# Warehouse mobile robot chassis

**Who and why**
- A rental firm hires out indoor robots that carry goods through warehouses.
- Units change hands often, get knocked against racks and are handled by untrained staff.

**Product**
- A powered rolling base with battery, drive, motor control and emergency stop.
- The firm adds its own upper body, covers, computer, lidar, depth camera and bumper.

**Targets**
- 400 a year.
- At most 550 mm long, 550 mm wide, 300 mm high and 45 kg.
- Turns round on the spot in a 600 mm passage.
- Carries 35 kg: 15 kg of upper body and 20 kg of goods.
- 1 m/s; 8 h of running at 60 W average draw.
- Crosses 5 mm sills laden. Apart from the wheels and their mounts, nothing hangs lower than 20 mm.
- Stops from 1 m/s within 1 m laden, even if the supply fails.
- Emergency stop to ISO 13850; one welded contact must not keep it driving.
- Cannot drive off while on charge.
- Stands on all its wheels without an upper body.
- A driven wheel is changed in 15 minutes with hand tools, upper body in place.

**Knocks**
- The whole laden weight on any one wheel at a sill.
- 300 N sideways on one column foot, 200 N on the stop button, 150 N rearward on the camera mount.

**Must fit**
- Four columns with female M25 x 1.5 threads, on a rectangle 288 mm fore and aft by 334 mm across.
- Covers with M6 screws; a depth camera with two M3 screws 48 mm apart.
- Upper body electrics: CAN bus, 25.9 V nominal at up to 4 A, and its own stop contacts.

**Surroundings**
- Dry, level indoor floors. No washing down.

**Maker**
- A sheet-metal and welding shop. It cuts plate up to 15 mm and welds by hand, so parts must locate one another.

# The design

**What the floor and the hirers do to it**

I allow 39 kg for the chassis in the load cases. With 35 kg on top the robot weighs 74 kg, or 725 N, and at a sill all of that may stand on one wheel. Accelerating at 0.8 m/s² takes 59 N, and rolling about 15 N more (2% of the weight). That is 37 N a wheel, or 3.1 N m on a tyre of 85 mm radius.

**Driven wheels in the middle, castors at the corners**

With the driven axle near the tail, say 85 mm from it, the nose of a 485 mm chassis would swing 400 mm out and need an 800 mm passage. I put the driven wheels amidships, with a castor pair at x 164 and another at x -173. No point of the outline is then more than 265 mm from the turning centre, so 530 mm is enough.

Six wheels on a rigid frame do not work. With the front castors on a 5 mm sill the frame rises 5 × 173/337 = 2.6 mm at the drive axle, and both driven wheels would hang in the air. They must be sprung.

**Springing that ignores drive and brake**

A trailing arm is the usual answer. With its pivot at axle height and 100 mm ahead, each newton of drive or brake force changes the tyre's load by 85/100 N. At the 65 N a wheel needs at a sill that is 55 N, added one way and lost the other. A vertical slide has no such effect, so each wheel sits on a carriage that runs on two 16 mm shafts, 10 mm up and down.

The spring (4.2 N/mm, shortened 27 mm) gives 113 N. With the weight of wheel and carriage the tyre presses with about 150 N. A set screw moves the spring's seat 10 mm either way, for 110 to 190 N.

Two ball bushes stand 56 mm apart on each shaft. The tyre runs 63 mm outside the shafts, so the worst load on a bush is (725 - 30 N of wheel) × 63/(2 × 56) = 391 N, against 1,180 N static. I estimate 600 N with the push of a sill added.

**Hub motors**

A geared motor would put its teeth in the way of every sill blow. I choose a direct-drive hub motor, 5 N m rated and 13 N m peak. Without gears it needs a large stator: 5 N m at 51.5 mm radius is 97 N over 8,090 mm² of gap, or 12 kPa, which is modest.

At a 5 mm sill a 50 mm castor needs 0.75 of its load as push. With the tyres set to 190 N each the front pair carries (725 - 380)/2 = 172 N and needs 129 N. Grip gives 2 × 190 × 0.6 = 228 N, and each motor 5.5 N m.

The axle is 16 mm C45 with an 8 mm bore for the lead. At the clamp's edge, 46 mm from the tyre's middle, it bends with 33 N m, or 100 MPa at the flat. The 6001 and 6003 bearings share the 725 N at 383 and 342 N.

**A frame folded round the drive**

A flat floor at castor height would run into the axles. A flat floor above the drive would leave all four castors on brackets and take the space for the lidar. So the base plate is folded to a Z: a deck at z 127 over the drive and an apron at z 72 in front. The front castors bolt straight to the apron; the rear pair hangs on welded U brackets.

The columns are 334 mm apart, so the side plates stand at y ±167 and carry the posts in notches. Two cross ribs, a front bar and a shelf tie them together. These plates are 4 mm S235, laser cut, and tabs set the side plates and ribs for hand welding. The front bar, shelf, nose bar, guide plates and cover strips have none yet, and must get tabs or slots before release. Aluminium would be lighter, but the springs need weight above them.

That is also why there is ballast. Two tyres at 150 N carry 300 N of the chassis's roughly 380 N. Without the 8 kg of steel under the plate, nothing would be left on the castors.

**How the pieces are made**

- Frame, brackets, panel and ballast: laser cut, bent where needed, powder coated or painted. The shaft holes are reamed after welding, in line, because welding pulls the plates.
- Carriage: milled 6061. The axle's groove and the bushes' seats are cut in one set-up, which fixes the wheel's toe.
- Wheel shell: gravity die cast A356 with 4° of draft in its face, then turned. Cover, back iron, posts and axles are turned; the tyre is moulded rubber.
- Axle cap, shaft keeper and stator carrier: laser cut from 8 to 12 mm plate, drilled and zinc plated.
- Magnet comb: printed in nylon powder.
- Bought: stators, magnets, bearings, bushes, shafts, castors, battery, relays, switches, connectors and labels.

**Power and two ways to stop**

The pack holds 25.9 V × 24.3 Ah = 629 Wh in 49 cells, and keeps 503 Wh at 80% of its capacity. With 42 cells it would hold 539 Wh, and fall short of the 480 Wh for 8 h once it had lost 11%. The cells lie flat in three rows, every other one 12 mm higher, so the seven more need height and no more floor. The pack is 37 mm high, ends 21 mm below the frame's top and weighs 2.8 kg. It lies flat in a tray at the top of the frame, under four screws and one plug.

Two stop loops pass through separate contacts of the stop button and of the upper body's socket. One holds the stop relay; the other holds the main relay and the supply of the upper gate drivers. Either stops the drives alone. When power fails, the stop relay lays a 0.47 ohm resistor across the bridges, and the motors brake into it. The charge socket's cap closes the first loop, so with the charger's lead in place the robot cannot drive.

**Leads that move with the wheels**

Each motor's lead leaves through the axle's bore, is clipped to the axle cap and hangs in a slack bend to a keyed plug under the deck. Four clips hold wiring down on the deck. The leads to the upper body rise behind the tray.

**Assembly and a wheel change**

The frame is welded, reamed and coated. Carriages slide into their cages, springs drop in from above, and keepers with the shafts close them. A label is stuck to the side plate beside each set screw. Then come wheels, castors, ballast, electrics, tray and battery. A wheel comes off from below by its plug and four M6 screws, reached through a window in the cage floor.

**Check against the brief**

- Size: met, 485 x 490 x 272 mm.
- Mass: I aim at 35 kg; the pieces add up to about 39 kg. Met on that estimate, to be weighed.
- 600 mm passage: met, 530 mm.
- 400 a year: about 8 frames a week; the welding hours are still to be worked out.
- 35 kg at 1 m/s: met, 3.1 of 5 N m, and 680° a second on 85 mm radius is 1.0 m/s.
- 8 h: met, 629/60 = 10.5 h with a new pack and 503/60 = 8.4 h at 80% of its capacity.
- 5 mm sill: enough push by calculation at the hardest spring setting, to be tested. The 50 mm castors leave little beyond that.
- 20 mm clearance: met, 27 mm under the guide cages.
- Stop within 1 m: about 0.8 m estimated on loss of supply, to be tested.
- Emergency stop and welded contact: two loops provided; ISO 13850 to be tested. The button needs a yellow ground, which isn't in the model yet.
- No driving on charge: met.
- Standing without an upper body: met at the softest spring setting, where the tyres carry 220 of 380 N. At the middle one only 80 N is left for four castors, to be tested; if one lifts, the label must call for the softest, at 23.5 mm. Missed at the hardest: 380 N at the tyres would carry the whole chassis and leave nothing on its castors, so the set screws must be turned back when the upper body comes off. A label beside each calls for the hardest setting under a laden upper body, with the screw 3.5 mm above its lock nut, and the middle one without it, at 13.5 mm.
- Wheel change: to be timed, once a jack or stand to raise the robot is chosen.
- All weight on one wheel: frame and axle hold by rough sums, to be tested. The apron sees about 154 MPa of 235, the axle 100 MPa of about 305. The castors are rated 80 kg for 74 kg, a thin margin that is gone if the chassis weighs the allowed 45 kg. They aren't shown to hold, and a stronger castor must be chosen.
- 300 N on a column foot: holds by a rough sum, to be tested. Both bending moments, 12 and 15 N m, added on 60 mm of side plate give 169 MPa of 235.
- 200 N on the stop button: met, 200 N × 47 mm on the panel's foot, 118 x 3 mm net of its two screw holes, gives 53 MPa of 235.
- 150 N on the camera mount: met, 150 N × 38 mm on 70 x 2 mm of bracket gives 122 MPa of 235.
- Column, cover, camera and electrical fittings: met, with M25 x 1.5 posts at 288 x 334 mm, M6 nuts, M3 holes 48 mm apart, sockets for CAN and stop loops, and a 5 A fuse for 4 A and the converters' 0.4 A.

Besides the castors there are three weak spots, and the second stays open. There is no holding brake, so the robot is for level floors only. The spring setting does not follow the load by itself: the firm has yet to say whether its staff will reset it with every change of upper body. If not, the middle setting must serve for both, with 180 N of grip for 159 N of push at a sill. The wheels are sealed only by the bearings' rubber and a close spigot, so they must not be washed down.

design.py (build123d, millimetres) builds the pieces and their assembly, and ends with product, the parts list, where each made piece names the folder of its shop programs. Its other words: bodies: what moves as one, the first standing still; joins: how the copies of a body hold; joints: a tree, each at 0 in the pose drawn; stops: copies that meet at the end of a range; rolls: how it runs on the floor; springs: their two ends; cables: drawn only; order: each copy with the way it comes from, and how far; show: about six seconds of the product at work; along: threaded on before the wire is fixed; carries: the load of its use; yearly: how many are made in a year; spec: the ratings, loads, sizes and flows of such a product; drives: what moves each axis; tools: tool points with their payload; tolerances: datums, sizes and fits that matter, by piece. Part 1 of 3:

FILE: design.py
"""Warehouse mobile robot chassis: a welded steel frame on two sprung hub motor wheels and four castors.

x points forward, y to the left, z up; the origin is on the floor, midway between the drive wheels.
"""

from math import acos, cos, degrees, hypot, radians, sin, sqrt, tan

from build123d import *


RIGHT, LEFT = -1, 1
SIDES = (RIGHT, LEFT)
PLATE, STRIP, SHEET = 4, 3, 2  # frame, cover strips, brackets; each is bent at a radius of its thickness
CLEAR = {3: 3.4, 4: 4.5, 5: 5.5, 6: 6.6, 8: 9}  # clearance holes, ISO 273
PITCH = {3: 0.5, 4: 0.7, 5: 0.8, 6: 1, 8: 1.25}
TAB_PLAY = 0.4
WELD_NUT = {6: (11, 5, 8), 8: (14, 6.5, 10.5)}  # DIN 929: across flats, height, hole for its pilot

# Base plate, folded to a Z: the deck over the drive, the riser, and the low apron in front
DECK, APRON, RISER_X = 127, 72, 84
UNDER_DECK, UNDER_APRON = DECK - PLATE, APRON - PLATE
NOSE_X, NOSE_R, FLANK_ANGLE, FLANK_AT = 230, 110, 60, 244  # the flank's normal, and its distance from the origin
TAIL_X, TAIL_R, TAIL_CENTRE = -255, 240, -25
WAIST_Y, RECESS_FRONT, RECESS_REAR, EAR_R = 172, 94, -109, 12

# Side plates and posts
SIDE_Y, TOP = 167, 242
SIDE_IN, SIDE_OUT = SIDE_Y - PLATE / 2, SIDE_Y + PLATE / 2
SIDE_FOOT_X, SIDE_BULGE_X, SIDE_WAIST_X = 156, 164, 146
SIDE_TABS, SIDE_TAB_W = (-141, 128), 16
WINDOW_W, WINDOW_TOP = 80, 169
WINDOW_COVER, WINDOW_COVER_R = (92, 45, 1), 3  # its rim lies behind the plate
SETTING_LABEL, SETTING_LABEL_Z = (80, 22, 0.8), 224
KEYHOLE_X, KEYHOLE_Z, KEYHOLE_D, KEYHOLE_W, KEYHOLE_MOUTH_R = -60, 222, 10, 5, 2.5
BOSSES, BOSS_D, BOSS_L, BOSS_HOLE = ((-94, 227), (94, 227), (-118, 148)), 13, 12, 9
POST_X, SHANK_D, SHANK_L, COLLAR_D, COLLAR_L, NECK_D, NECK_L = 144, 24, 20, 39, 11, 26, 9
THREAD_D, THREAD_PITCH, THREAD_L, RELIEF_D, RELIEF_L = 25, 1.5, 10, 22.7, 2.5
POST_TOP = TOP + COLLAR_L + NECK_L + THREAD_L

# Cross members
BAR_X, BAR_H = 163, 26
BAR_HOLES, BAR_KEYHOLE = ((-143, 234, 7), (-36, 227, 6), (36, 227, 6)), (136, 229, 10)
RIB_XS, RIB_EAR_Y, RIB_KNEE, RIB_TAB = (-104, 80), 140, 212, 6
RIB_BOTTOM, RIB_WAIST, RIB_LUG, RIB_LUG_W, RIB_SCREW = 162, 168, 28, 16, (18, 111)
SHELF_TOP, SHELF_REAR, SHELF_FRONT, SHELF_EAR_Y, SHELF_GAP, SHELF_HOLE = 110, 85.5, 157, 124, (100, 134), (98, 96, 9)
NOSE_BAR_W, NOSE_BAR_H, NOSE_BAR_HOLE_Y = 132, 17, 60

# Cover strips
STRIP_W, STRIP_HOLE = 21, WELD_NUT[6][2]
FRONT_STRIP_ALONG, FRONT_STRIP_TOP, CRANK, CRANK_Z, FRONT_NUT_IN = -21, 213, 9, (153, 168), 24
REAR_STRIP_ANGLE, REAR_STRIP_TOP, REAR_STRIP_INSET, REAR_NUT_IN = 121.5, 216, 0.5, 15

# Battery tray
TRAY_Z, TRAY_H, TRAY_Y, TRAY_FRONT, TRAY_REAR = 182, 26, 123, 148, -165
TRAY_TAB_W, TRAY_TAB_TOP, TRAY_TAB_HOLE_Y, RIM_LUG_X, RIM_LUG_W, RIM_LUG_H = 72, 229, 16, -92, 16, 7
BATTERY_X, BATTERY_SIZE, BATTERY_EARS, BATTERY_EAR_T = 5, (278, 204, 37), (100, 222), 3  # 49 cells of size 18650, lying flat in three rows, every other one 12 higher
BATTERY_PLUG, BATTERY_PLUG_Y, BATTERY_PLUG_UP = (10, 30, 16), -34, 12.5
TRAY_GROMMET, TRAY_SEAM = (-148.5, 12), (TRAY_FRONT + TRAY_REAR) / 2
TRAY_SCREWS = [(x + way * RIB_SCREW[0], side * RIB_SCREW[1]) for x, way in zip(RIB_XS, (-1, 1)) for side in SIDES]
BATTERY_SCREWS = [(BATTERY_X + way * BATTERY_EARS[0] / 2, side * BATTERY_EARS[1] / 2) for way in (-1, 1) for side in SIDES]

# Nose bracket for the depth camera
BRACKET_X, BRACKET_W, BRACKET_TOP, BRACKET_LIP_X, BRACKET_FOOT = 204, 70, 123, 187, (174, 195, 82)
BRACKET_HOLE_Y, BRACKET_HOLE_Z = 24, 110
BRACKET_SCREW_X, NOSE_HOLES = 182, [(0, side * 28) for side in SIDES]
BRACKET_SCREWS = [(BRACKET_SCREW_X, y) for _, y in NOSE_HOLES]

# Ballast
BALLAST_INSET, BALLAST_IN_Y, BALLAST_BLOCK, BALLAST_FOOT = 2, 146, 15, 8
CORNER_BOLTS, CORNER_TIP_X, CORNER_LAYER = ((115, 195), (174, 163)), 197, 8
CORNER_BOTTOM = UNDER_APRON - 2 * CORNER_LAYER
REAR_BOLTS, REAR_LAYERS = ((-130, 199), (-182, 158)), 19
REAR_BOTTOM = UNDER_DECK - REAR_LAYERS * PLATE - BALLAST_FOOT
NOSE_BALLAST_SIZE, NOSE_HOLE_X, NOSE_SLAB, NOSE_BOLT = (31, 116), 3, 10, (214, 0)
NOSE_BOTTOM = UNDER_APRON - PLATE - NOSE_SLAB - BALLAST_BLOCK
NOSE_STACKS = ((NOSE_BOLT[0], NOSE_BOTTOM), (BRACKET_SCREW_X, NOSE_BOTTOM + PLATE))

# Castors
CASTOR_XS, CASTOR_Y, CASTOR_HOLES, CASTOR_PLATE, CASTOR_PLATE_T = (164, -173), 101, 44, 58, 2.5
CASTOR_D, CASTOR_W, TRAIL, SWIVEL, FORK_T = 50, 20, 14, 101, 2.5
STIRRUP_L, STIRRUP_W, STIRRUP_REACH = 66, 82, 55  # the rear castors, and the brackets that they hang on
CASTORS = [(x, side * CASTOR_Y) for x in CASTOR_XS for side in SIDES]
CASTOR_BOLTS = [(x + i * CASTOR_HOLES / 2, y + j * CASTOR_HOLES / 2) for x, y in CASTORS for i in (-1, 1) for j in (-1, 1)]

# Hub wheel; along its axle z runs outward from the middle of the tyre
TYRE_R, TYRE_W, CROWN_R, TRACK = 85, 46, 45, 418
TREAD_COUNT, TREAD_DEPTH, TREAD_WS, TREAD_RINGS, TREAD_RING_W, TREAD_SHORT = 50, 1.6, (2.4, 1.6), (4, 11), 1.2, 14.5
TYRE_STRETCH, BEAD_SQUEEZE = 3, 0.75  # on the bore, and a side between rim and cover
RIM_R, RIM_T, SEAT_R, CONE_R, FACE_R, FACE_Z = 71.5, 2.5, 67, 66.5, 57, 36
SPOKES, SPOKE_HALF, SPOKE_TIP, SPOKE_TURN, FIELD_R, FIELD_CORNER, FIELD_DEPTH, FIELD_DRAFT = 5, 15, 15, 7, 55.5, 5, 3, 4
STAR_HUB_R, STAR_R, STAR_W = 8, 18.5, 3
FLOOR_Z, HUB_D, HUB_Z, POCKET_Z, RELIEF_DEPTH = 29, 38, 20, 29, 1.4
IRON_R, IRON_T, IRON_ZS, IRON_LIP_R, IRON_FIT = 58, 3, (-15, 17), 53.5, 0.08
DOWEL_D, DOWEL_L, DOWEL_R, DOWEL_Z, NOTCH_W, NOTCH_DEPTH = 4, 10, 55.5, 14.5, 4.1, 5  # ISO 2338
MAGNETS, MAGNET_W, MAGNET_L, AIR_GAP = 30, 9.8, 28, 0.6
COMB_R, COMB_T, COMB_TOOTH_L, COMB_PLAY = 52.4, 1, 5, 0.2
SLOTS, STATOR_R, STACK, TOOTH_W, SHOE_T, YOKE_R, STATOR_BORE, STEP_BORE, COIL_END = 27, 51.5, 25, 5, 2, 36, 64, 62, 4.5
CARRIER_T, CARRIER_RIM, CARRIER_HUB_D, CARRIER_SPOKE_W, CARRIER_FIT = 12, 7.5, 30, 10, 0.08
CARRIER_LEAD, TONGUE, TONGUE_PLAY, TONGUE_ANGLE = (0.15, 1), (1.5, 4), 0.3, 210
COVER_T, COVER_BOSS_Z, COVER_BOSS_R, COVER_LIP_D, SPIGOT_L, SPIGOT_PLAY = 4, -36, 21, 27, 3, 0.04
COVER_SCREWS, COVER_SCREW_R, COVER_TAP, COVER_DRILL = 6, 62.5, 10, 12.5
INNER_BEARING, INNER_BEARING_Z, OUTER_BEARING, OUTER_BEARING_Z = (17, 35, 10, 22.8), -33, (12, 28, 8, 17.1), 21  # 6003-2RS, 6001-2RS
AXLE_D, AXLE_FLAT, AXLE_END, AXLE_BORE, AXLE_COLLAR_D, AXLE_NECK_D, CENTRE_DEPTH = 16, 7, -83, 8, 22, 15, 3
BEARING_PLAY, BEARING_FIT = 0.01, 0.02  # g6 in the inner rings, which stand still; N7 on the outer rings, which turn
HUB_FIT, CLIP_GROOVE_D, CLIP_T, WAVE_WASHER = 0.03, 16.2, 1, (12.3, 17, 1)  # r6, DIN 471
KEY_W, KEY_L, KEY_SEAT, KEY_WAY = 5, 10, 3, 2.3  # DIN 6885
WIRE_SLOT_W, WIRE_SLOT_Z, SLEEVE_T = 7, (-21, -8), 0.4
HALL_RS, HALL_SPAN, HALL_STEP, BOARD_T = (31, 53.5), 112, 40, 1.6
LATCH_SIZE, LATCH_R, LATCH_PLAY, LEG_PITCH, LEG_D, LEG_HOLE = (1.5, 4, 3.2), 50.6, 0.1, 1.27, 0.45, 0.75  # TO-92S
LATCH_ANGLES = [-90 + 180 / SLOTS + k * HALL_STEP for k in (-1, 0, 1)]
ENCODER_RING, ENCODER_SEAT, ENCODER_GAP, HEAD_SCREW_RS = (42, 52, 4), 1, 0.8, (19.5, 27.5)
TYRE_HALF, COIL_Z, IRON_LIP_Z = TYRE_W / 2, STACK / 2 + COIL_END, MAGNET_L / 2 + COMB_T
COVER_BACK, SPIGOT_Z = -TYRE_HALF - COVER_T, -TYRE_HALF + SPIGOT_L

# Suspension: each wheel's carriage runs straight up and down on two shafts, so that driving and braking leave its load as it is.
# A spring of 4.2 N/mm and the weight of wheel and carriage press each tyre down with 150 N. Its set screw, turned 10 mm either way, suits that to the upper body:
# 110 N keeps the castors of a light robot down, and 190 N gives a laden one its grip.
# With the laden robot's whole weight on one tyre a ball bush carries 390 N, and 600 N with the push of a sill, which is half its static rating.
TRAVEL = 10
SHAFT_X, SHAFT_Y, SHAFT_D, SHAFT_HOLE, SHAFT_TAP = 36, 146, 16, 16.05, 15
BUSH_D, BUSH_L, BUSH_SEAT, BUSH_LIP = 28, 37, 28.03, (22, 1)  # LM16UU
SPACER_D, SPACER_WALL, SPACER_L = 27, 2, 19
CARRIAGE_Z, CARRIAGE_R, CARRIAGE_ROOM, SADDLE_W, SADDLE_Z = 44, 17, 1.5, 39, 80
CAP_W, CAP_T, CAP_END_Y, CLAMP_SCREWS, CLAMP_TAP, CLAMP_DRILL, GROOVE_PLAY = 38, 10, 108, (26, 20), 18.5, 21, 0.03
SPRING_D, SPRING_WIRE, SPRING_COILS, SPRING_FREE, SPRING_L, SPRING_Z, POCKET_D = 23, 2.5, 11, 88, 61, 99, 25
SEAT_FLANGE, SEAT_SPIGOT, SEAT_RECESS, SET_SCREW_L = (24, 4), (17.5, 6), (8.5, 1.5), 40
BUFFER_D, BUFFER_H, PAD_D, PAD_T, RUBBER_BORE = 30, 25, 32, 3, 17
CAGE_L, CAGE_YS, CAGE_WINDOW, CAGE_RELIEF, CAGE_TAB_Y, TAB_W = 120, (110, 170), (40, 34), (18, 12), 119, 12
GUIDE_HALF, GUIDE_EDGE_Y, GUIDE_ARM_Y = 52, 129, 146
KEEPER_SIZE, KEEPER_SCREW = (94, 30, 8), (19, 9)
CARRIAGE_TOP = CARRIAGE_Z + 2 * BUSH_L + SPACER_L + BUSH_LIP[1]
CAGE_FLOOR, GUIDE_Z = CARRIAGE_Z - TRAVEL - PAD_T, CARRIAGE_TOP + TRAVEL + BUFFER_H
CAP_Z, SEAT_Z, KEEPER_Z = TYRE_R - AXLE_FLAT - CAP_T, SPRING_Z + SPRING_L, GUIDE_Z + PLATE
SHAFT_L, KEEPER_TOP = KEEPER_Z - CAGE_FLOOR + PLATE, KEEPER_Z + KEEPER_SIZE[2]


def polar(r, angle):
    return r * cos(radians(angle)), r * sin(radians(angle))


def fore_and_aft(x, y):
    """Four places: ahead of and behind each wheel's axle."""
    return [(way * x, side * y) for side in SIDES for way in (-1, 1)]


SHAFTS, SPRINGS = fore_and_aft(SHAFT_X, SHAFT_Y), [(0, side * SHAFT_Y) for side in SIDES]
KEEPER_SCREWS = [(way * KEEPER_SCREW[0], side * (SHAFT_Y + way * KEEPER_SCREW[1])) for side in SIDES for way in (-1, 1)]
CLAMP_BOLTS = [(i * CLAMP_SCREWS[0] / 2, side * SHAFT_Y + j * CLAMP_SCREWS[1] / 2) for side in SIDES for i in (-1, 1) for j in (-1, 1)]

# Driver stand and board
STAND_XS, STAND_YS, STAND_TOP, STAND_FOOT, STAND_FOOT_L, STAND_WINDOW_TOP = (-90, 69), (33, 126), 156, 19, 20, 141
STAND_SCREW_YS = (STAND_YS[0] - 11, STAND_YS[1] + 11)
STAND_SCREWS = [(x - way * 8.5, y) for x, way in zip(STAND_XS, (-1, 1)) for y in STAND_SCREW_YS]
BOARD_AT, BOARD_SIZE, STANDOFF_L, STANDOFF_D = (-16, 80), (144, 100), 6, 4.2
BOARD_HOLES = [(x, y) for x in (-67, -18, 18, 67) for y in (-32, 32)]
BRIDGE_X, STOP_PLUG_X, GATE_PLUG_X, PLUG_OUT = 43, -15.7, 16.5, 16
XH_PITCH, XH_ROW_Y, XH_DEPTH, XH_HEIGHT = 2.5, 41.5, 5.75, 9.8  # JST XH
MOTOR_PINS, SUPPLY_PINS, BOARD_HOLE_D = (3.5, -38, 1.9), (7.2, -41, 2.7), 3.2  # MR30, XT60: pitch, y, hole
STOP_PINS, GATE_PINS = [STOP_PLUG_X + (k - 1.5) * XH_PITCH for k in range(4)], [GATE_PLUG_X + (k - 1) * XH_PITCH for k in range(3)]
BOARD_Z = STAND_TOP - SHEET + STANDOFF_L
BOARD_TOP = BOARD_Z + BOARD_T

# Switch panel at the tail, set back behind the deck's edge and between two guards: what the user works faces out, and the sockets for the upper body face up, inside the cover
PANEL_X, PANEL_T, PANEL_W, PANEL_TOP, PANEL_FOOT, PANEL_ROOF = -226, 3, 134, 208, 40, 58
LARGE_HOLE, KEY_NOTCH = 22.3, (3.2, 24.1)  # IEC 60947-5-1: the notch's width, and the size over hole and notch
SMALL_HOLE, SMALL_FLATS, PANEL_PLAY = 16.3, 15.1, 0.2  # GX16
STOP_AT, SWITCH_AT, CHARGE_AT, FUSE_AT, OUTLET_FUSE_AT = (0, 174), (-41, 166), (40, 184), (26, 150), (52, 150)
SWITCH_BODY, SWITCH_NECK, SWITCH_SHAFT, HANDLE_SEAT = (48, 48, 50), 7, (5, 15), 17
ROOF_X, ROOF_YS = -188, (0, 26, 52)
LOOP_Y, BUS_Y, OUTLET_Y = ROOF_YS
PANEL_SCREWS = [(PANEL_X + 19, side * 24) for side in SIDES]
GUARD_XS, GUARD_Y, GUARD_TOP = (-252, -186), 72, 200

# Relays, resistors, charge diode, cable ways and studs
MAIN_RELAY_AT, STOP_RELAY_AT = (-70, -121), (-26, -121)
RELAY_CASE, RELAY_SOCKET_L, RELAY_EYE, RELAY_BRACKET_T, RELAY_PIN = (28, 25, 28), 18, 10, 1.5, 8.4  # ISO 7588
BRAKE_AT, PRECHARGE_AT, DIODE_AT = (34, -90), (-134, -86), (-134, 42)
HS50, HS25 = (49.1, 72.5, 39.7, 21.4), (27.3, 51, 18.3, 19.8)  # length of the housing and over the tags, and the pitches of the two holes
RESISTOR_W, RESISTOR_H, RESISTOR_FOOT = 14.2, 14.8, (8.2, 2.5)
DIODE_CASE, DIODE_H, DIODE_BASE_T, DIODE_PITCH, DIODE_PINS = (31.5, 25.4, 9), 12, 2, 30.2, (15, 12.7)  # SOT-227
P_CLIP_W, P_CLIP_WALL, P_CLIP_FOOT_T, P_CLIP_EYE = 12, 3, 1.5, 8.5  # DIN 3016, rubber lined
LEAD_D, LEAD_GRIP, LEAD_CLIP_Y, SLEEVE_END_Y = 8, 0.2, 116, 106
LEAD_BOW = (11, 41, -4)  # the crest of the left lead's bow, from its plug's mouth
LOOM_D, THIN_D = 10, 5
DECK_CLIPS = ((-120, -48, LOOM_D, 90), (BOARD_AT[0], -26, LOOM_D, 0), (22, -44, THIN_D, -90), (-142, 76, THIN_D, 90))  # x, y, bore, and where the eye points
CLIP_SCREWS = [(x + dx, y + dy) for x, y, d, turn in DECK_CLIPS for dx, dy in [polar(d / 2 + P_CLIP_EYE, turn)]]
LEAD_CLIP_SCREW = (LEAD_D / 2 + P_CLIP_EYE, LEAD_CLIP_Y)
RESISTOR_SCREWS = [(x + way * size[2] / 2, y + way * size[3] / 2) for (x, y), size in ((BRAKE_AT, HS50), (PRECHARGE_AT, HS25)) for way in (-1, 1)]
DIODE_SCREWS = [(DIODE_AT[0] + way * DIODE_PITCH / 2, DIODE_AT[1]) for way in (-1, 1)]
DECK_TAPS = {3: RESISTOR_SCREWS, 4: DIODE_SCREWS, 5: [MAIN_RELAY_AT, STOP_RELAY_AT, *CLIP_SCREWS]}
GROMMET_HOLE, GROMMET_WALL = (30, 18), 3  # oval, so that the plugs pass
WHEEL_SOCKETS = {side: (BOARD_AT[0] + side * BRIDGE_X, -20) for side in SIDES}
SOCKET_NOSE, ELBOW_DROP, ELBOW_REACH = (3, 20, 11), 26, 26  # flange, thread and its end
EARTH_SCREW, APRON_STUD, DECK_STUD = (60, -12), (108, 0), (55, 67)  # the studs are spare bolts, which hold nothing on the bare chassis

# Nuts that are tacked to the base plate before coating, for what is bolted on from below
BALLAST_NUTS = [(x, side * y) for bolts in (CORNER_BOLTS, REAR_BOLTS) for side in SIDES for x, y in bolts]
TOP_NUTS = [*CASTOR_BOLTS[:8], NOSE_BOLT, APRON_STUD]
UNDER_NUTS = [*STAND_SCREWS, EARTH_SCREW, DECK_STUD]  # under the deck, for what stands on it

MIN = (Align.CENTER, Align.CENTER, Align.MIN)
MAX = (Align.CENTER, Align.CENTER, Align.MAX)


def rounded(corners):
    """A face through corners (x, y) or (x, y, radius)."""
    points, ends = [Vector(*c[:2]) for c in corners], []
    for k, (corner, p) in enumerate(zip(corners, points)):
        r = corner[2] if len(corner) > 2 else 0
        a, b = (points[k - 1] - p).normalized(), (points[(k + 1) % len(points)] - p).normalized()
        half = acos(a.dot(b)) / 2
        ends.append((p + a * (r / tan(half)), p + (a + b).normalized() * (r / sin(half) - r), p + b * (r / tan(half))) if r else (p,))
    edges = [Edge.make_three_point_arc(*e) for e in ends if len(e) == 3]
    edges += [Edge.make_line(a[-1], b[0]) for a, b in zip(ends, ends[1:] + ends[:1]) if (a[-1] - b[0]).length > 1e-6]
    face = Face(Wire.combine(edges)[0])
    return face if face.normal_at().Z > 0 else -face


def both_sides(half):
    """An outline from its half on the positive side of the first axis."""
    return [*half, *[(-c[0], *c[1:]) for c in reversed(half)]]


def folded(line, t):
    """The section of a sheet of thickness t, lying left of the line and bent at an inside radius of t."""
    points, near, far = [Vector(*p) for p in line], [], []
    ways = [(b - a).normalized() for a, b in zip(points, points[1:])]
    for p, a, b in zip(points, ways[:1] + ways, ways + ways[-1:]):
        turn, across = a.cross(b).Z, Vector(-a.Y - b.Y, a.X + b.X) * (t / (1 + a.dot(b)))
        radii = (0, 0) if abs(turn) < 1e-9 else (2 * t, t) if turn > 0 else (t, 2 * t)
        near.append((p.X, p.Y, radii[0]))
        far.append((p.X + across.X, p.Y + across.Y, radii[1]))
    return rounded(near + far[::-1])


def on_flank(x, inset=0):
    """The y of the apron's slanted flank at x."""
    return (FLANK_AT - inset - x * cos(radians(FLANK_ANGLE))) / sin(radians(FLANK_ANGLE))


def near(shapes, *points):
    return [shapes.sort_by_distance(p)[0] for p in points]


def keyed_hole():
    """For a part of 22 mm; the notch, toward +x, takes its key."""
    with BuildSketch() as hole:
        Circle(LARGE_HOLE / 2)
        Rectangle(KEY_NOTCH[1] - LARGE_HOLE / 2, KEY_NOTCH[0], align=(Align.MIN, Align.CENTER))
    return hole.sketch


def flatted_hole():
    """For a part of 16 mm, with a flat toward +y and -y."""
    with BuildSketch() as hole:
        Circle(SMALL_HOLE / 2)
        Rectangle(2 * SMALL_HOLE, SMALL_FLATS, mode=Mode.INTERSECT)
    return hole.sketch


# ---------------------------------------------------------------- welded frame


def make_base_plate():
    with BuildPart() as part:
        with BuildSketch(Plane.XZ):
            add(folded([(NOSE_X, APRON), (RISER_X, APRON), (RISER_X, DECK), (TAIL_X, DECK)], PLATE))
        extrude(amount=TAIL_R, both=True)
        with BuildSketch() as plan:
            with Locations((TAIL_CENTRE, 0)):
                Circle(TAIL_R)
            with Locations((TAIL_X, 0)):
                Rectangle(RECESS_REAR - TAIL_X, 2 * TAIL_R, align=(Align.MIN, Align.CENTER), mode=Mode.INTERSECT)
            fillet(plan.vertices().group_by(Axis.X)[-1], EAR_R)
            fillet(plan.vertices().group_by(Axis.X)[0], NOSE_R)
            half = [(NOSE_X, on_flank(NOSE_X), NOSE_R), (RECESS_FRONT, on_flank(RECESS_FRONT), EAR_R), (RECESS_FRONT, WAIST_Y, 2), (RECESS_REAR, WAIST_Y)]
            add(rounded([*half, *[(c[0], -c[1], *c[2:]) for c in reversed(half)]]))
            fillet(near(plan.vertices(), *[(RECESS_REAR, side * WAIST_Y) for side in SIDES]), 2)
            with Locations(*[(x, side * SIDE_Y) for x in SIDE_TABS for side in SIDES]):
                Rectangle(SIDE_TAB_W + TAB_PLAY, PLATE + TAB_PLAY, mode=Mode.SUBTRACT)
            with Locations(*fore_and_aft((CAGE_L - PLATE) / 2, CAGE_TAB_Y)):
                Rectangle(PLATE + TAB_PLAY, TAB_W + TAB_PLAY, mode=Mode.SUBTRACT)
            with Locations(*CASTORS[2:]), GridLocations(0, STIRRUP_W - PLATE, 1, 2):
                Rectangle(TAB_W + TAB_PLAY, PLATE + TAB_PLAY, mode=Mode.SUBTRACT)
            with Locations(*[(sum(GUARD_XS) / 2, side * GUARD_Y) for side in SIDES]):
                Rectangle(SIDE_TAB_W + TAB_PLAY, PLATE + TAB_PLAY, mode=Mode.SUBTRACT)
            room = CARRIAGE_R + CARRIAGE_ROOM
            with Locations(*[(0, side * (SHAFT_Y + room)) for side in SIDES]):  # the carriages reach through the deck
                RectangleRounded(2 * (SHAFT_X + room), 4 * room, room, mode=Mode.SUBTRACT)
            for size, places in DECK_TAPS.items():
                with Locations(*places):
                    Circle(size / 2, mode=Mode.SUBTRACT)
            with Locations(*BRACKET_SCREWS, *PANEL_SCREWS):
                Circle(CLEAR[6] / 2, mode=Mode.SUBTRACT)
            with Locations(*BALLAST_NUTS):
                Circle(WELD_NUT[8][2] / 2, mode=Mode.SUBTRACT)
            with Locations(*TOP_NUTS, *UNDER_NUTS):
                Circle(WELD_NUT[6][2] / 2, mode=Mode.SUBTRACT)
            with Locations(*[Pos(*WHEEL_SOCKETS[side]) * Rot(0, 0, 90 + side * 90) for side in SIDES]):
                add(keyed_hole(), mode=Mode.SUBTRACT)
        extrude(amount=DECK, mode=Mode.INTERSECT)
    return part.part


def make_side_plate():
    seat = TOP - SHANK_L
    front = [(SIDE_FOOT_X, APRON), (SIDE_FOOT_X, 89, 3), (SIDE_BULGE_X, 97, 3), (SIDE_BULGE_X, 116, 3), (SIDE_WAIST_X, 134, 3), (SIDE_WAIST_X, TOP - BAR_H, 3), (BAR_X, TOP - BAR_H), (BAR_X, TOP)]
    rear = [(-POST_X, TOP), (-POST_X, seat + 4), (-SIDE_BULGE_X, seat + 4, 3), (-SIDE_BULGE_X, 151, 3), (-SIDE_FOOT_X, 143, 3), (-SIDE_FOOT_X, DECK)]
    with BuildPart() as part:
        with BuildSketch(Plane.XZ) as outline:
            add(rounded([*front, *rear, (RISER_X, DECK, 2 * PLATE), (RISER_X, APRON, PLATE + 1)]))
            with Locations(*zip(SIDE_TABS, (DECK, APRON))):
                Rectangle(SIDE_TAB_W, 2 * (PLATE - 0.5))
            with Locations((0, DECK)):
                Rectangle(WINDOW_W, 2 * (WINDOW_TOP - DECK), mode=Mode.SUBTRACT)
            with Locations((-POST_X, TOP), (POST_X, TOP)):
                Rectangle(SHANK_D + TAB_PLAY, 2 * SHANK_L, mode=Mode.SUBTRACT)
            with Locations(*[(x, TOP) for x in RIB_XS]):
                Rectangle(PLATE + TAB_PLAY, 2 * RIB_TAB, mode=Mode.SUBTRACT)
            with Locations((KEYHOLE_X, KEYHOLE_Z)):  # takes the cover's stud
                Circle(KEYHOLE_D / 2, mode=Mode.SUBTRACT)
                Rectangle(KEYHOLE_W, TOP - KEYHOLE_Z, align=(Align.CENTER, Align.MIN), mode=Mode.SUBTRACT)
            fillet(near(outline.vertices(), *[(KEYHOLE_X + way * KEYHOLE_W / 2, TOP) for way in (-1, 1)]), KEYHOLE_MOUTH_R)
            with Locations(*BOSSES):
                Circle(BOSS_HOLE / 2, mode=Mode.SUBTRACT)
        extrude(amount=PLATE / 2, both=True)
    return part.part


def make_window_cover():
    """Closes a side plate's window from within, and keeps fingers and the tyre's dirt from the slide."""
    with BuildPart() as part:
        with BuildSketch():
            RectangleRounded(*WINDOW_COVER[:2], WINDOW_COVER_R)
        extrude(amount=WINDOW_COVER[2])
    return part.part


def make_setting_label():
    """Stands on a side plate's inner face, above the spring's set screw, and is read from over the battery."""
    with BuildPart() as part:
        with BuildSketch():
            RectangleRounded(*SETTING_LABEL[:2], 2)
        extrude(amount=SETTING_LABEL[2])
    return part.part


def post_profile():
    neck, top = COLLAR_L + NECK_L, COLLAR_L + NECK_L + THREAD_L
    foot, collar, thread = -SHANK_L + 0.3, COLLAR_D / 2, THREAD_D / 2
    return [(0, foot), (SHANK_D / 2 - 1, foot), (SHANK_D / 2, foot + 1), (SHANK_D / 2, 0), (collar - 0.5, 0), (collar, 0.5), (collar, COLLAR_L - 0.5), (collar - 0.5, COLLAR_L),
            (NECK_D / 2, COLLAR_L), (NECK_D / 2, neck), (RELIEF_D / 2, neck), (RELIEF_D / 2, neck + RELIEF_L), (thread, neck + RELIEF_L), (thread, top - 1), (thread - 1, top), (0, top)]


def make_post():
    """Carries a column of the upper body on its M25 x 1.5 thread."""
    with BuildPart() as part:
        with BuildSketch(Plane.XZ):
            add(rounded(post_profile()))
        revolve(axis=Axis.Z)
    return part.part


def make_cross_rib():
    """Ties the side plates together and cradles the tray, which is screwed to its two lugs."""
    tab, relief, inner, outer = TOP - RIB_TAB, TRAY_Z - 2.5 * PLATE, RIB_SCREW[1] - RIB_LUG_W / 2, RIB_SCREW[1] + RIB_LUG_W / 2
    half = [(inner - 24, RIB_WAIST, 6), (inner - 14, RIB_BOTTOM, 6), (SIDE_IN, RIB_BOTTOM), (SIDE_IN, tab), (SIDE_OUT, tab), (SIDE_OUT, TOP - 2), (SIDE_IN, TOP - 2), (SIDE_IN, TOP),
            (RIB_EAR_Y, TOP, 6), (TRAY_Y + 1, RIB_KNEE, 6), (TRAY_Y + 1, relief, 2), (outer, relief, 2), (outer, relief + 2), (inner, relief + 2), (inner, relief, 2),
            (inner - 5, relief, 2), (inner - 5, TRAY_Z - 0.5, 2)]
    with BuildPart() as part:
        with BuildSketch(Plane.YZ):
            add(rounded(both_sides(half)))
        extrude(amount=PLATE / 2, both=True)
        for side in SIDES:
            with BuildSketch(Plane.XZ.offset(side * RIB_SCREW[1])):
                add(folded([(RIB_LUG, TRAY_Z), (-PLATE / 2, TRAY_Z), (-PLATE / 2, RIB_BOTTOM)], PLATE))
            extrude(amount=RIB_LUG_W / 2, both=True)
        with Locations(*[(RIB_SCREW[0], side * RIB_SCREW[1], TRAY_Z) for side in SIDES]):
            Hole(WELD_NUT[6][2] / 2)
    return part.part


def make_front_bar():
    with BuildPart() as part:
        with BuildSketch(Plane.YZ) as outline:
            with Locations((0, TOP - BAR_H / 2)):
                RectangleRounded(2 * SIDE_OUT, BAR_H, 1)
            for y, z, d in (*BAR_HOLES, BAR_KEYHOLE):
                with Locations((y, z)):
                    Circle(d / 2, mode=Mode.SUBTRACT)
            with Locations(BAR_KEYHOLE[:2]):
                Rectangle(KEYHOLE_W, BAR_H, align=(Align.CENTER, Align.MIN), mode=Mode.SUBTRACT)
            fillet(near(outline.vertices(), *[(BAR_KEYHOLE[0] + way * KEYHOLE_W / 2, TOP) for way in (-1, 1)]), KEYHOLE_MOUTH_R)
        extrude(amount=PLATE)
    return part.part


def make_shelf():
    """The lidar's seat, under the open slot."""
    edge, (gap_rear, gap_front) = SIDE_IN - TAB_PLAY / 2, SHELF_GAP
    half = [(SHELF_REAR + 3, 7), (SHELF_REAR, 7), (SHELF_REAR, edge), (gap_rear, edge), (gap_rear, SHELF_EAR_Y, 3), (gap_front, SHELF_EAR_Y, 3), (gap_front, edge),
            (SIDE_BULGE_X, edge), (SIDE_BULGE_X, SHELF_EAR_Y, 2), (SHELF_FRONT, SHELF_EAR_Y, 2)]
    with BuildPart() as part:
        with BuildSketch():
            add(rounded([*half, *[(c[0], -c[1], *c[2:]) for c in reversed(half)]]))
            with Locations(*[(SHELF_HOLE[0], side * SHELF_HOLE[1]) for side in SIDES]):
                Circle(SHELF_HOLE[2] / 2, mode=Mode.SUBTRACT)
        extrude(amount=PLATE)
    return part.part


def make_nose_bar():
    """Takes the bumper."""
    with BuildPart() as part:
        with BuildSketch(Plane.YZ):
            add(rounded(both_sides([(NOSE_BAR_W / 2, 0), (NOSE_BAR_W / 2, NOSE_BAR_H, 4)])))
            with Locations(*[(side * NOSE_BAR_HOLE_Y, NOSE_BAR_H / 2) for side in SIDES]):
                Circle(6 / 2, mode=Mode.SUBTRACT)
        extrude(amount=PLATE)
    return part.part


def front_strip_at(side):
    """On the apron, flush with its edge, with x pointing outward."""
    return Rot(0, 0, side * FLANK_ANGLE) * Pos(FLANK_AT, side * FRONT_STRIP_ALONG, 0)


def rear_strip_at(side):
    return Pos(TAIL_CENTRE, 0, 0) * Rot(0, 0, side * REAR_STRIP_ANGLE) * Pos(TAIL_R - REAR_STRIP_INSET, 0, 0)


def cover_strip(line, at, nut_in):
    """A left-hand strip along the line; its flange is cut on the slant to meet the side plate."""
    wall, top = at.inverse() * Pos(0, SIDE_OUT, 0), line[-1][1]
    with BuildPart() as part:
        with BuildSketch(Plane.XZ):
            add(folded([*line, (-3 * STRIP_W, top)], STRIP))
        extrude(amount=STRIP_W / 2, both=True)
        split(bisect_by=Plane(wall.position, z_dir=wall.y_axis.direction), keep=Keep.TOP)
        with Locations((-nut_in, 0, top)):
            Hole(STRIP_HOLE / 2, 2 * STRIP)
    return part.part


def mirrored(piece):
    with BuildPart() as part:
        mirror(piece, about=Plane.XZ)
    return part.part


def make_left_front_strip():
    return cover_strip([(0, APRON), (0, CRANK_Z[0]), (-CRANK, CRANK_Z[1]), (-CRANK, FRONT_STRIP_TOP)], front_strip_at(LEFT), FRONT_NUT_IN)


def make_right_front_strip():
    return mirrored(make_left_front_strip())


def make_left_rear_strip():
    return cover_strip([(0, DECK), (0, REAR_STRIP_TOP)], rear_strip_at(LEFT), REAR_NUT_IN)


def make_right_rear_strip():
    return mirrored(make_left_rear_strip())


def make_guide_cage():
    """A U under the deck, which holds the lower ends of a wheel's two shafts. The axle cap's screws are reached through its floor."""
    half, bottom = CAGE_L / 2, CAGE_FLOOR - PLATE
    with BuildPart() as part:
        with BuildSketch(Plane.XZ.offset(-CAGE_YS[0])):
            add(folded([(-half, UNDER_DECK), (-half, bottom), (half, bottom), (half, UNDER_DECK)], PLATE))
        extrude(amount=CAGE_YS[0] - CAGE_YS[1])
        with Locations((0, CAGE_TAB_Y, UNDER_DECK)), GridLocations(CAGE_L - PLATE, 0, 2, 1):
            Box(PLATE, TAB_W, PLATE - 0.5, align=MIN)
        with BuildSketch(Plane.YZ):  # clears a nut of the driver stand
            with Locations((STAND_SCREW_YS[1], UNDER_DECK)):
                RectangleRounded(CAGE_RELIEF[0], 2 * CAGE_RELIEF[1], 3)
        extrude(amount=half, both=True, mode=Mode.SUBTRACT)
        with BuildSketch(Plane.XY.offset(bottom)):
            with Locations(SPRINGS[1]):
                RectangleRounded(*CAGE_WINDOW, 3)
            with Locations(*SHAFTS[2:]):
                Circle(SHAFT_HOLE / 2)
        extrude(amount=PLATE, mode=Mode.SUBTRACT)
    return part.part


def make_guide_plate():
    """Spans from rib to rib along a side plate, and holds the upper ends of a wheel's two shafts. Its narrow arms let a driver reach the stand's screws."""
    rear, front = (x - way * (PLATE + TAB_PLAY) / 2 for x, way in zip(RIB_XS, (-1, 1)))
    with BuildPart() as part:
        with BuildSketch():
            add(rounded([(rear, SIDE_IN), (rear, GUIDE_ARM_Y), (-GUIDE_HALF, GUIDE_ARM_Y, 3), (-GUIDE_HALF, GUIDE_EDGE_Y, 6),
                         (GUIDE_HALF, GUIDE_EDGE_Y, 6), (GUIDE_HALF, GUIDE_ARM_Y, 3), (front, GUIDE_ARM_Y), (front, SIDE_IN)]))
            for places, d in ((SHAFTS[2:], SHAFT_HOLE), (SPRINGS[1:], POCKET_D), (KEEPER_SCREWS[2:], 6)):
                with Locations(*places):
                    Circle(d / 2, mode=Mode.SUBTRACT)
        extrude(amount=PLATE / 2, both=True)
    return part.part


def make_tail_guard():
    """One stands on each side of the switch panel and reaches further back than any control, so that steel meets what the robot backs into."""
    rear, front = GUARD_XS
    with BuildPart() as part:
        with BuildSketch(Plane.XZ):
            add(rounded([(rear, DECK), (front, DECK), (front, DECK + 12, 6), (PANEL_X, GUARD_TOP, 6), (rear, GUARD_TOP, 6)]))
            with Locations(((rear + front) / 2, DECK)):
                Rectangle(SIDE_TAB_W, 2 * (PLATE - 0.5))
        extrude(amount=PLATE / 2, both=True)
    return part.part


def make_castor_bracket():
    """A U under the deck, which brings a rear castor down to the apron's level; its webs lie along the way of travel."""
    half, end, knee = STIRRUP_W / 2, STIRRUP_L / 2, APRON + 4 * PLATE
    with BuildPart() as part:
        with BuildSketch(Plane.YZ):
            add(folded([(-half, DECK), (-half, UNDER_APRON), (half, UNDER_APRON), (half, DECK)], PLATE))
        extrude(amount=STIRRUP_REACH, both=True)
        with BuildSketch(Plane.XZ):
            add(rounded([(-end, UNDER_APRON), (end, UNDER_APRON), (end, knee, 6), (STIRRUP_REACH, UNDER_DECK - 6, 3), (STIRRUP_REACH, UNDER_DECK), (-end, UNDER_DECK)]))
            with Locations((0, UNDER_DECK)):
                Rectangle(TAB_W, 2 * (PLATE - 0.5))
        extrude(amount=half, both=True, mode=Mode.INTERSECT)
        with Locations((0, 0, APRON)), GridLocations(CASTOR_HOLES, CASTOR_HOLES, 2, 2):
            Hole(WELD_NUT[6][2] / 2)
    return part.part


def make_rebound_pad():
    with BuildPart() as part:
        with BuildSketch():
            Circle(PAD_D / 2)
            Circle(RUBBER_BORE / 2, mode=Mode.SUBTRACT)
        extrude(amount=PAD_T)
    return part.part


# ---------------------------------------------------------------- tray and brackets


def make_tray_floor():
    with BuildPart() as part:
        with BuildSketch(Plane.XY.offset(TRAY_Z)):
            with Locations((TRAY_SEAM, 0)):
                RectangleRounded(TRAY_FRONT - TRAY_REAR - 2 * SHEET - TAB_PLAY, 2 * (TRAY_Y - SHEET) - TAB_PLAY, SHEET + 1)
            with Locations(*TRAY_SCREWS):
                Circle((CLEAR[6] + 1) / 2, mode=Mode.SUBTRACT)
            with Locations(*BATTERY_SCREWS):
                Circle(CLINCH[0] / 2, mode=Mode.SUBTRACT)
            with Locations(TRAY_GROMMET):
                SlotOverall(*GROMMET_HOLE, rotation=90, mode=Mode.SUBTRACT)
        extrude(amount=SHEET)
    return part.part


def half_rim(end, y):
    """A band round one end of the floor; the two are butt welded at the seam."""
    with BuildPart() as part:
        with BuildSketch(Plane.XY.offset(TRAY_Z)):
            add(folded([(TRAY_SEAM, -y), (end, -y), (end, y), (TRAY_SEAM, y)], SHEET))
        extrude(amount=TRAY_H)
    return part.part


def make_tray_rim():
    return half_rim(TRAY_FRONT, TRAY_Y)


def make_tray_back():
    top = TRAY_Z + TRAY_H
    with BuildPart() as part:
        add(half_rim(TRAY_REAR, -TRAY_Y))
        with BuildSketch(Plane.YZ.offset(TRAY_REAR)):
            add(rounded(both_sides([(TRAY_TAB_W / 2, top), (TRAY_TAB_W / 2, TRAY_TAB_TOP, 3)])))
            with Locations(*[(side * TRAY_TAB_HOLE_Y, TRAY_TAB_TOP - 5) for side in SIDES]):
                Circle(CLEAR[4] / 2, mode=Mode.SUBTRACT)
        extrude(amount=SHEET)
        for side in SIDES:
            with BuildSketch(Plane.XZ.offset(side * (TRAY_Y - SHEET / 2))):
                with Locations((RIM_LUG_X, top)):
                    RectangleRounded(RIM_LUG_W, 2 * RIM_LUG_H, 3)
            extrude(amount=SHEET / 2, both=True)
    return part.part


def make_nose_bracket():
    heel, toe, foot_w = BRACKET_FOOT
    with BuildPart() as part:
        with BuildSketch(Plane.XZ):
            add(folded([(toe, APRON), (BRACKET_X, APRON), (BRACKET_X, BRACKET_TOP), (BRACKET_LIP_X, BRACKET_TOP)], SHEET))
        extrude(amount=BRACKET_W / 2, both=True)
        with BuildSketch(Plane.XY.offset(APRON)):
            with Locations(((heel + toe) / 2, 0)):
                RectangleRounded(toe - heel, foot_w, 3)
            with Locations(*BRACKET_SCREWS):
                Circle(CLEAR[6] / 2, mode=Mode.SUBTRACT)
        extrude(amount=SHEET)
        with BuildSketch(Plane.YZ.offset(BRACKET_X)):
            with Locations(*[(side * BRACKET_HOLE_Y, BRACKET_HOLE_Z) for side in SIDES]):
                Circle(CLEAR[3] / 2)
        extrude(amount=-SHEET, mode=Mode.SUBTRACT)
    return part.part


def make_bracket_rib():
    face, low, high = BRACKET_X - SHEET, APRON + SHEET, BRACKET_TOP - SHEET - 0.2
    with BuildPart() as part:
        with BuildSketch(Plane.XZ):
            add(rounded([(BRACKET_FOOT[0] + 7, low), (face, low, SHEET + 1), (face, high, SHEET + 1), (BRACKET_LIP_X + 3, high)]))
        extrude(amount=SHEET / 2, both=True)
    return part.part


def make_driver_stand():
    (rear, front), (right, left) = STAND_XS, STAND_YS
    with BuildPart() as part:
        with BuildSketch(Plane.YZ.offset(rear)):
            add(folded([(left + STAND_FOOT, DECK + SHEET), (left, DECK + SHEET), (left, STAND_TOP), (right, STAND_TOP), (right, DECK + SHEET), (right - STAND_FOOT, DECK + SHEET)], SHEET))
        extrude(amount=front - rear)
        with BuildSketch(Plane.XZ):
            with Locations(((rear + front) / 2, DECK)):
                RectangleRounded(front - rear - 2 * STAND_FOOT_L, 2 * (STAND_WINDOW_TOP - DECK), 5)
            with Locations((front - 28, STAND_WINDOW_TOP + 4.5)):
                SlotOverall(8, 3.5)
            with Locations((front - 6, STAND_WINDOW_TOP + 2)):
                Circle(5 / 2)
        extrude(amount=-left - STAND_FOOT, mode=Mode.SUBTRACT)
        with Locations(*[(x, y, DECK + SHEET) for x, y in STAND_SCREWS]):
            Hole((CLEAR[6] + 0.4) / 2, SHEET)
        with Locations((*SHAFTS[3], DECK + SHEET)):  # clears the left carriage
            Hole(CARRIAGE_R + CARRIAGE_ROOM, SHEET)
        with Locations(*[(BOARD_AT[0] + x, BOARD_AT[1] + y, STAND_TOP) for x, y in BOARD_HOLES]):
            Hole(STANDOFF_D / 2, SHEET)
    return part.part


def make_switch_panel():
    with BuildPart() as part:
        with BuildSketch(Plane.XZ):
            add(folded([(PANEL_X + PANEL_ROOF, PANEL_TOP), (PANEL_X, PANEL_TOP), (PANEL_X, DECK), (PANEL_X + PANEL_FOOT, DECK)], PANEL_T))
        extrude(amount=PANEL_W / 2, both=True)
        fillet(part.edges().filter_by(Axis.Z).filter_by_position(Axis.X, PANEL_X + PANEL_FOOT, 0), 4)
        with BuildSketch(Plane.YZ.offset(PANEL_X)):
            with Locations(STOP_AT, SWITCH_AT):
                add(keyed_hole(), rotation=90)
            with Locations(FUSE_AT, OUTLET_FUSE_AT, CHARGE_AT):
                add(flatted_hole(), rotation=90)
        extrude(amount=PANEL_T, mode=Mode.SUBTRACT)
        with BuildSketch(Plane.XY.offset(PANEL_TOP)):
            with Locations(*[(ROOF_X, y) for y in ROOF_YS]):
                add(flatted_hole())
        extrude(amount=-PANEL_T, mode=Mode.SUBTRACT)
        with Locations(*[(x, y, DECK + PANEL_T) for x, y in PANEL_SCREWS]):
            Hole(WELD_NUT[6][2] / 2, PANEL_T)
    return part.part


# ---------------------------------------------------------------- ballast


def rear_ballast(thickness):
    with BuildPart() as part:
        with BuildSketch() as plan:
            with Locations((TAIL_CENTRE, 0)):
                Circle(TAIL_R - BALLAST_INSET)
            with Locations((RECESS_REAR - BALLAST_INSET, BALLAST_IN_Y)):
                Rectangle(TAIL_R, TAIL_R, align=(Align.MAX, Align.MIN), mode=Mode.INTERSECT)
            fillet(plan.vertices().group_by(Axis.Y)[-1], EAR_R - BALLAST_INSET)
            fillet(plan.vertices().group_by(Axis.Y)[0], 6)
            with Locations(*REAR_BOLTS):
                Circle(CLEAR[8] / 2, mode=Mode.SUBTRACT)
        extrude(amount=thickness / 2, both=True)
    return part.part


def make_rear_ballast_plate():
    return rear_ballast(PLATE)


def make_left_ballast_foot():
    """The lowest plate of a rear stack, countersunk for its bolts."""
    # The bolts are of stock length, and so stand 5 proud of their nuts
    with BuildPart() as part:
        add(rear_ballast(BALLAST_FOOT))
        with Locations(*[Pos(x, y, -BALLAST_FOOT / 2) * Rot(180, 0, 0) for x, y in REAR_BOLTS]):
            CounterSinkHole(CLEAR[8] / 2, sunk_head(8) / 2, counter_sink_angle=90)
    return part.part


def make_right_ballast_foot():
    return mirrored(make_left_ballast_foot())


def make_corner_ballast_plate():
    rear, tip_y = RECESS_FRONT + BALLAST_INSET, on_flank(CORNER_TIP_X, BALLAST_INSET)
    heel_x = CORNER_TIP_X - (tip_y - BALLAST_IN_Y) / tan(radians(FLANK_ANGLE))
    with BuildPart() as part:
        with BuildSketch():
            add(rounded([(rear, BALLAST_IN_Y, 6), (heel_x, BALLAST_IN_Y, 6), (CORNER_TIP_X, tip_y, 8), (rear, on_flank(rear, BALLAST_INSET), EAR_R - BALLAST_INSET)]))
            with Locations(*CORNER_BOLTS):
                Circle(CLEAR[8] / 2, mode=Mode.SUBTRACT)
        extrude(amount=CORNER_LAYER / 2, both=True)
    return part.part


def make_left_corner_ballast():
    """The lower of a corner's two plates, countersunk for its bolts."""
    with BuildPart() as part:
        add(make_corner_ballast_plate())
        with Locations(*[Pos(x, y, -CORNER_LAYER / 2) * Rot(180, 0, 0) for x, y in CORNER_BOLTS]):
            CounterSinkHole(CLEAR[8] / 2, sunk_head(8) / 2, counter_sink_angle=90)
    return part.part


def make_right_corner_ballast():
    return mirrored(make_left_corner_ballast())


def nose_layer(thickness, outer_holes=CLEAR[6]):
    """A bar about its middle hole; the front stack hangs on that, the rear one on the two bracket screws."""
    with BuildPart() as part:
        with BuildSketch():
            with Locations((-NOSE_HOLE_X, 0)):
                RectangleRounded(*NOSE_BALLAST_SIZE, 8)
            Circle(CLEAR[6] / 2, mode=Mode.SUBTRACT)
            with Locations(*NOSE_HOLES):
                Circle(outer_holes / 2, mode=Mode.SUBTRACT)
        extrude(amount=thickness)
    return part.part


def make_nose_ballast_plate():
    return nose_layer(PLATE)


def make_nose_ballast_slab():
    return nose_layer(NOSE_SLAB)


def make_nose_ballast_block():
    with BuildPart() as part:
        add(nose_layer(BALLAST_BLOCK, 6))
        with Locations(Rot(180, 0, 0)):
            CounterSinkHole(CLEAR[6] / 2, sunk_head(6) / 2, counter_sink_angle=90)
    return part.part

# ---------------------------------------------------------------- suspension


def carriage_plan():
    with BuildSketch() as plan:
        with Locations(SPRINGS[1]):
            SlotCenterToCenter(2 * SHAFT_X, 2 * CARRIAGE_R)
    return plan.sketch


def make_wheel_carriage():
    """The axle's groove and the bushes' seats are cut in one set-up, so that the shafts alone set the wheel's toe and camber. Each seat holds two bushes, a spacer apart."""
    with BuildPart() as part:
        extrude(Plane.XY.offset(CARRIAGE_Z) * carriage_plan(), amount=CARRIAGE_TOP - CARRIAGE_Z)
        with BuildSketch(Plane.XZ):
            with Locations((0, CARRIAGE_Z)):
                Rectangle(SADDLE_W, 2 * (SADDLE_Z - CARRIAGE_Z))
            with Locations((0, SADDLE_Z)):
                SlotCenterToCenter(2 * (TYRE_R - SADDLE_Z), AXLE_D, rotation=90)
        extrude(amount=-SIDE_Y, mode=Mode.SUBTRACT)
        with Locations(*[Pos(x, y, CARRIAGE_Z) * Rot(180, 0, 0) for x, y in SHAFTS[2:]]):
            CounterBoreHole(BUSH_LIP[0] / 2, BUSH_SEAT / 2, 2 * BUSH_L + SPACER_L)
        with Locations((*SPRINGS[1], CARRIAGE_TOP)):
            Hole(POCKET_D / 2, CARRIAGE_TOP - SPRING_Z)
        rims = part.edges().filter_by(GeomType.CIRCLE).group_by(Axis.Z)
        chamfer([e for e in rims[0] + rims[-1] if e.is_closed and e.radius > BUSH_LIP[0] / 2 + 0.1], 0.5)
        with Locations(*[Pos(x, y, SADDLE_Z) * Rot(180, 0, 0) for x, y in CLAMP_BOLTS[4:]]):
            Hole(6 / 2, CLAMP_TAP)
            Hole((6 - PITCH[6]) / 2, CLAMP_DRILL)
    return part.part


def make_bush_spacer():
    return ring(SPACER_D - 2 * SPACER_WALL, SPACER_D, SPACER_L)


def make_axle_cap():
    """Bears on the axle's flat and stands 2 mm clear of the carriage, so that the screws, tightened to 6 N m, squeeze the axle into its groove. Its tail carries the lead's clip."""
    with BuildPart() as part:
        with BuildSketch():
            with Locations((0, CAP_END_Y)):
                RectangleRounded(CAP_W, SHAFT_Y + CARRIAGE_R - CAP_END_Y, 3, align=(Align.CENTER, Align.MIN))
            with Locations(*CLAMP_BOLTS[4:]):
                Circle(CLEAR[6] / 2, mode=Mode.SUBTRACT)
            with Locations(LEAD_CLIP_SCREW):
                Circle(5 / 2, mode=Mode.SUBTRACT)
        extrude(amount=CAP_T)
    return part.part


def make_shaft_keeper():
    """Lies on the guide plate: both shafts hang on it, and its M8 thread carries the spring's set screw."""
    with BuildPart() as part:
        with BuildSketch():
            with Locations(SPRINGS[1]):
                RectangleRounded(*KEEPER_SIZE[:2], 4)
                Circle(8 / 2, mode=Mode.SUBTRACT)
            with Locations(*SHAFTS[2:], *KEEPER_SCREWS[2:]):
                Circle(CLEAR[6] / 2, mode=Mode.SUBTRACT)
        extrude(amount=KEEPER_SIZE[2] / 2, both=True)
    return part.part


def seat_profile():
    (flange, top), (spigot, length), (recess, depth) = SEAT_FLANGE, SEAT_SPIGOT, SEAT_RECESS
    return [(0, -length), (spigot / 2 - 0.5, -length), (spigot / 2, 0.5 - length), (spigot / 2, 0), (flange / 2, 0), (flange / 2, top - 0.5), (flange / 2 - 0.5, top),
            (recess / 2, top), (recess / 2, top - depth), (0, top - depth)]


def make_spring_seat():
    """Its spigot centres the spring, and the set screw's point stands in its recess."""
    with BuildPart() as part:
        with BuildSketch(Plane.XZ):
            add(rounded(seat_profile()))
        revolve(axis=Axis.Z)
    return part.part


def make_guide_shaft():
    r = SHAFT_D / 2 - 0.005  # g6
    return turned([(0, -SHAFT_L), (r - 1, -SHAFT_L), (r, 1 - SHAFT_L), (r, -0.3), (r - 0.3, 0), (3, 0), (3, -SHAFT_TAP), (0, -SHAFT_TAP)])


def make_ball_bush():
    return ring(SHAFT_D + 0.03, BUSH_D, BUSH_L, 0.4)


def make_spring():
    return ring(SPRING_D - 2 * SPRING_WIRE, SPRING_D, SPRING_L)


# ---------------------------------------------------------------- hub wheel


def crown(z, depth=0):
    """The radius of the tread at z, or of a groove's floor."""
    return TYRE_R - CROWN_R + sqrt((CROWN_R - depth) ** 2 - z * z)


def make_tyre():
    """Bore and bead are those of the mould: the seat stretches the one, and rim and cover squeeze the other."""
    shoulder, bore, bead, step = TYRE_HALF - 1, SEAT_R - TYRE_STRETCH / 2, TYRE_HALF + BEAD_SQUEEZE, 360 / TREAD_COUNT
    (inner, outer), run_out = TREAD_RINGS, shoulder - 1.5
    with BuildPart() as grooves:  # one pitch of the tread
        for turn, start, width in zip((step / 2, 0), (outer, TREAD_SHORT), TREAD_WS):
            for way in (-1, 1):
                with BuildSketch(Plane.XZ.rotated((0, 0, turn))):
                    with BuildLine():
                        floor = ThreePointArc(*[(crown(z, TREAD_DEPTH), way * z) for z in (start, (start + run_out) / 2, run_out)])
                        Polyline(floor @ 1, ((floor @ 1).X, way * (TYRE_HALF + 1)), (TYRE_R, way * (TYRE_HALF + 1)), (TYRE_R, way * start), floor @ 0)
                    make_face()
                extrude(amount=width / 2, both=True)
        for turn, low, high in ((0, -outer, -inner), (1, -inner, inner), (0, inner, outer)):
            floor = crown((low + high) / 2, TREAD_DEPTH)
            with BuildSketch(Plane.XY.offset(low).rotated((0, 0, turn))):
                add(rounded([(floor, -0.25), (floor + 3, -2.35), (floor + 3, 2.35), (floor, 0.25)]))
            extrude(amount=high - low)
    with BuildPart() as part:
        with BuildSketch(Plane.XZ):
            with BuildLine():
                wall = [(crown(shoulder), shoulder), (crown(shoulder) - 1.5, TYRE_HALF + 0.5), (crown(shoulder) - 3, TYRE_HALF + 0.5), (crown(shoulder) - 3.5, TYRE_HALF),
                        (RIM_R, TYRE_HALF), (RIM_R - BEAD_SQUEEZE, bead), (bore + 1, bead), (bore, bead - 1)]
                Polyline(*wall, *[(r, -z) for r, z in reversed(wall)])
                ThreePointArc((crown(shoulder), -shoulder), (TYRE_R, 0), (crown(shoulder), shoulder))
            make_face()
            with Locations(*[(crown(z, TREAD_DEPTH + 0.2), way * z) for z in TREAD_RINGS for way in (-1, 1)]):
                Trapezoid(TREAD_RING_W + 0.4, 3, 84, rotation=90, align=(Align.CENTER, Align.MAX), mode=Mode.SUBTRACT)
        revolve(axis=Axis.Z, revolution_arc=360)
        with PolarLocations(0, TREAD_COUNT, start_angle=step / 4):
            add(grooves.part, mode=Mode.SUBTRACT)
    return part.part


def face_fields():
    """The five sunk fields between the spokes; they run together round the star."""
    tip_r = SPOKE_TIP * sin(radians(SPOKE_HALF)) / (1 - sin(radians(SPOKE_HALF)))
    with BuildSketch() as fields:
        Circle(FIELD_R)
        with PolarLocations(0, SPOKES):
            add(rounded([(0, 0, tip_r), polar(RIM_R, -SPOKE_HALF), polar(RIM_R, SPOKE_HALF)]), mode=Mode.SUBTRACT)
        fillet([v for v in fields.vertices() if hypot(v.X, v.Y) > FIELD_R - 0.1], FIELD_CORNER)
    return fields.sketch


def face_star():
    with BuildSketch() as star:
        Circle(STAR_HUB_R)
        with PolarLocations(STAR_R / 2 + 2, SPOKES, start_angle=180 / SPOKES):
            SlotOverall(STAR_R - 4, STAR_W)
    return star.sketch


def shell_profile():
    """The section, stretch by stretch: face, tyre seat, barrel, cored hollow, bearing seat and the relief behind it."""
    bore, iron_end, rim_z, ledge = (OUTER_BEARING[1] - BEARING_FIT) / 2, IRON_ZS[1], TYRE_HALF + RIM_T, IRON_R - IRON_T + 0.5
    return ([(0, FACE_Z), (FACE_R, FACE_Z), (CONE_R, rim_z), (RIM_R - 0.5, rim_z), (RIM_R, rim_z - 0.5)],
            [(RIM_R, TYRE_HALF), (SEAT_R, TYRE_HALF), (SEAT_R, -TYRE_HALF + 1), (SEAT_R - 1, -TYRE_HALF)],
            [(IRON_R + 0.5, -TYRE_HALF), (IRON_R, -TYRE_HALF + 0.5), (IRON_R, iron_end)],
            [(ledge, iron_end), (ledge - 0.3, TYRE_HALF, 4), (FACE_R - 6, FLOOR_Z, 4), (HUB_D / 2 + 0.5, FLOOR_Z, 3), (HUB_D / 2, HUB_Z)],
            [(bore + 0.5, HUB_Z), (bore, HUB_Z + 0.5), (bore, POCKET_Z), (bore - 2.5, POCKET_Z)],
            [(bore - 3, POCKET_Z + RELIEF_DEPTH), (0, POCKET_Z + RELIEF_DEPTH)])


def spoked(stretches, stock=0):
    """The shell's body from its section; stock is what the casting carries on its face."""
    with BuildPart() as part:
        with BuildSketch(Plane.XZ):
            add(rounded([corner for stretch in stretches for corner in stretch]))
        revolve(axis=Axis.Z)
        extrude(Plane.XY.offset(FACE_Z + stock) * face_fields(), amount=-FIELD_DEPTH - stock, taper=FIELD_DRAFT, mode=Mode.SUBTRACT)
        extrude(Plane.XY.offset(FACE_Z - FIELD_DEPTH) * face_star(), amount=FIELD_DEPTH + stock, taper=FIELD_DRAFT)
    return part.part


def dowel_at(r):
    """On the dowel's axis, with z pointing outward."""
    return Pos(r, 0, DOWEL_Z) * Rot(0, 90, 0)


def make_wheel_shell():
    with BuildPart() as part:
        add(spoked(shell_profile()))
        with Locations(Pos(0, 0, -TYRE_HALF) * Rot(180, 0, 0)), PolarLocations(COVER_SCREW_R, COVER_SCREWS):
            Hole(4 / 2, COVER_TAP)
            Hole((4 - PITCH[4]) / 2, COVER_DRILL)
        with Locations(dowel_at(DOWEL_R + DOWEL_L / 2)):
            Cylinder(DOWEL_D / 2, 2 * DOWEL_L, mode=Mode.SUBTRACT)
    return part.part
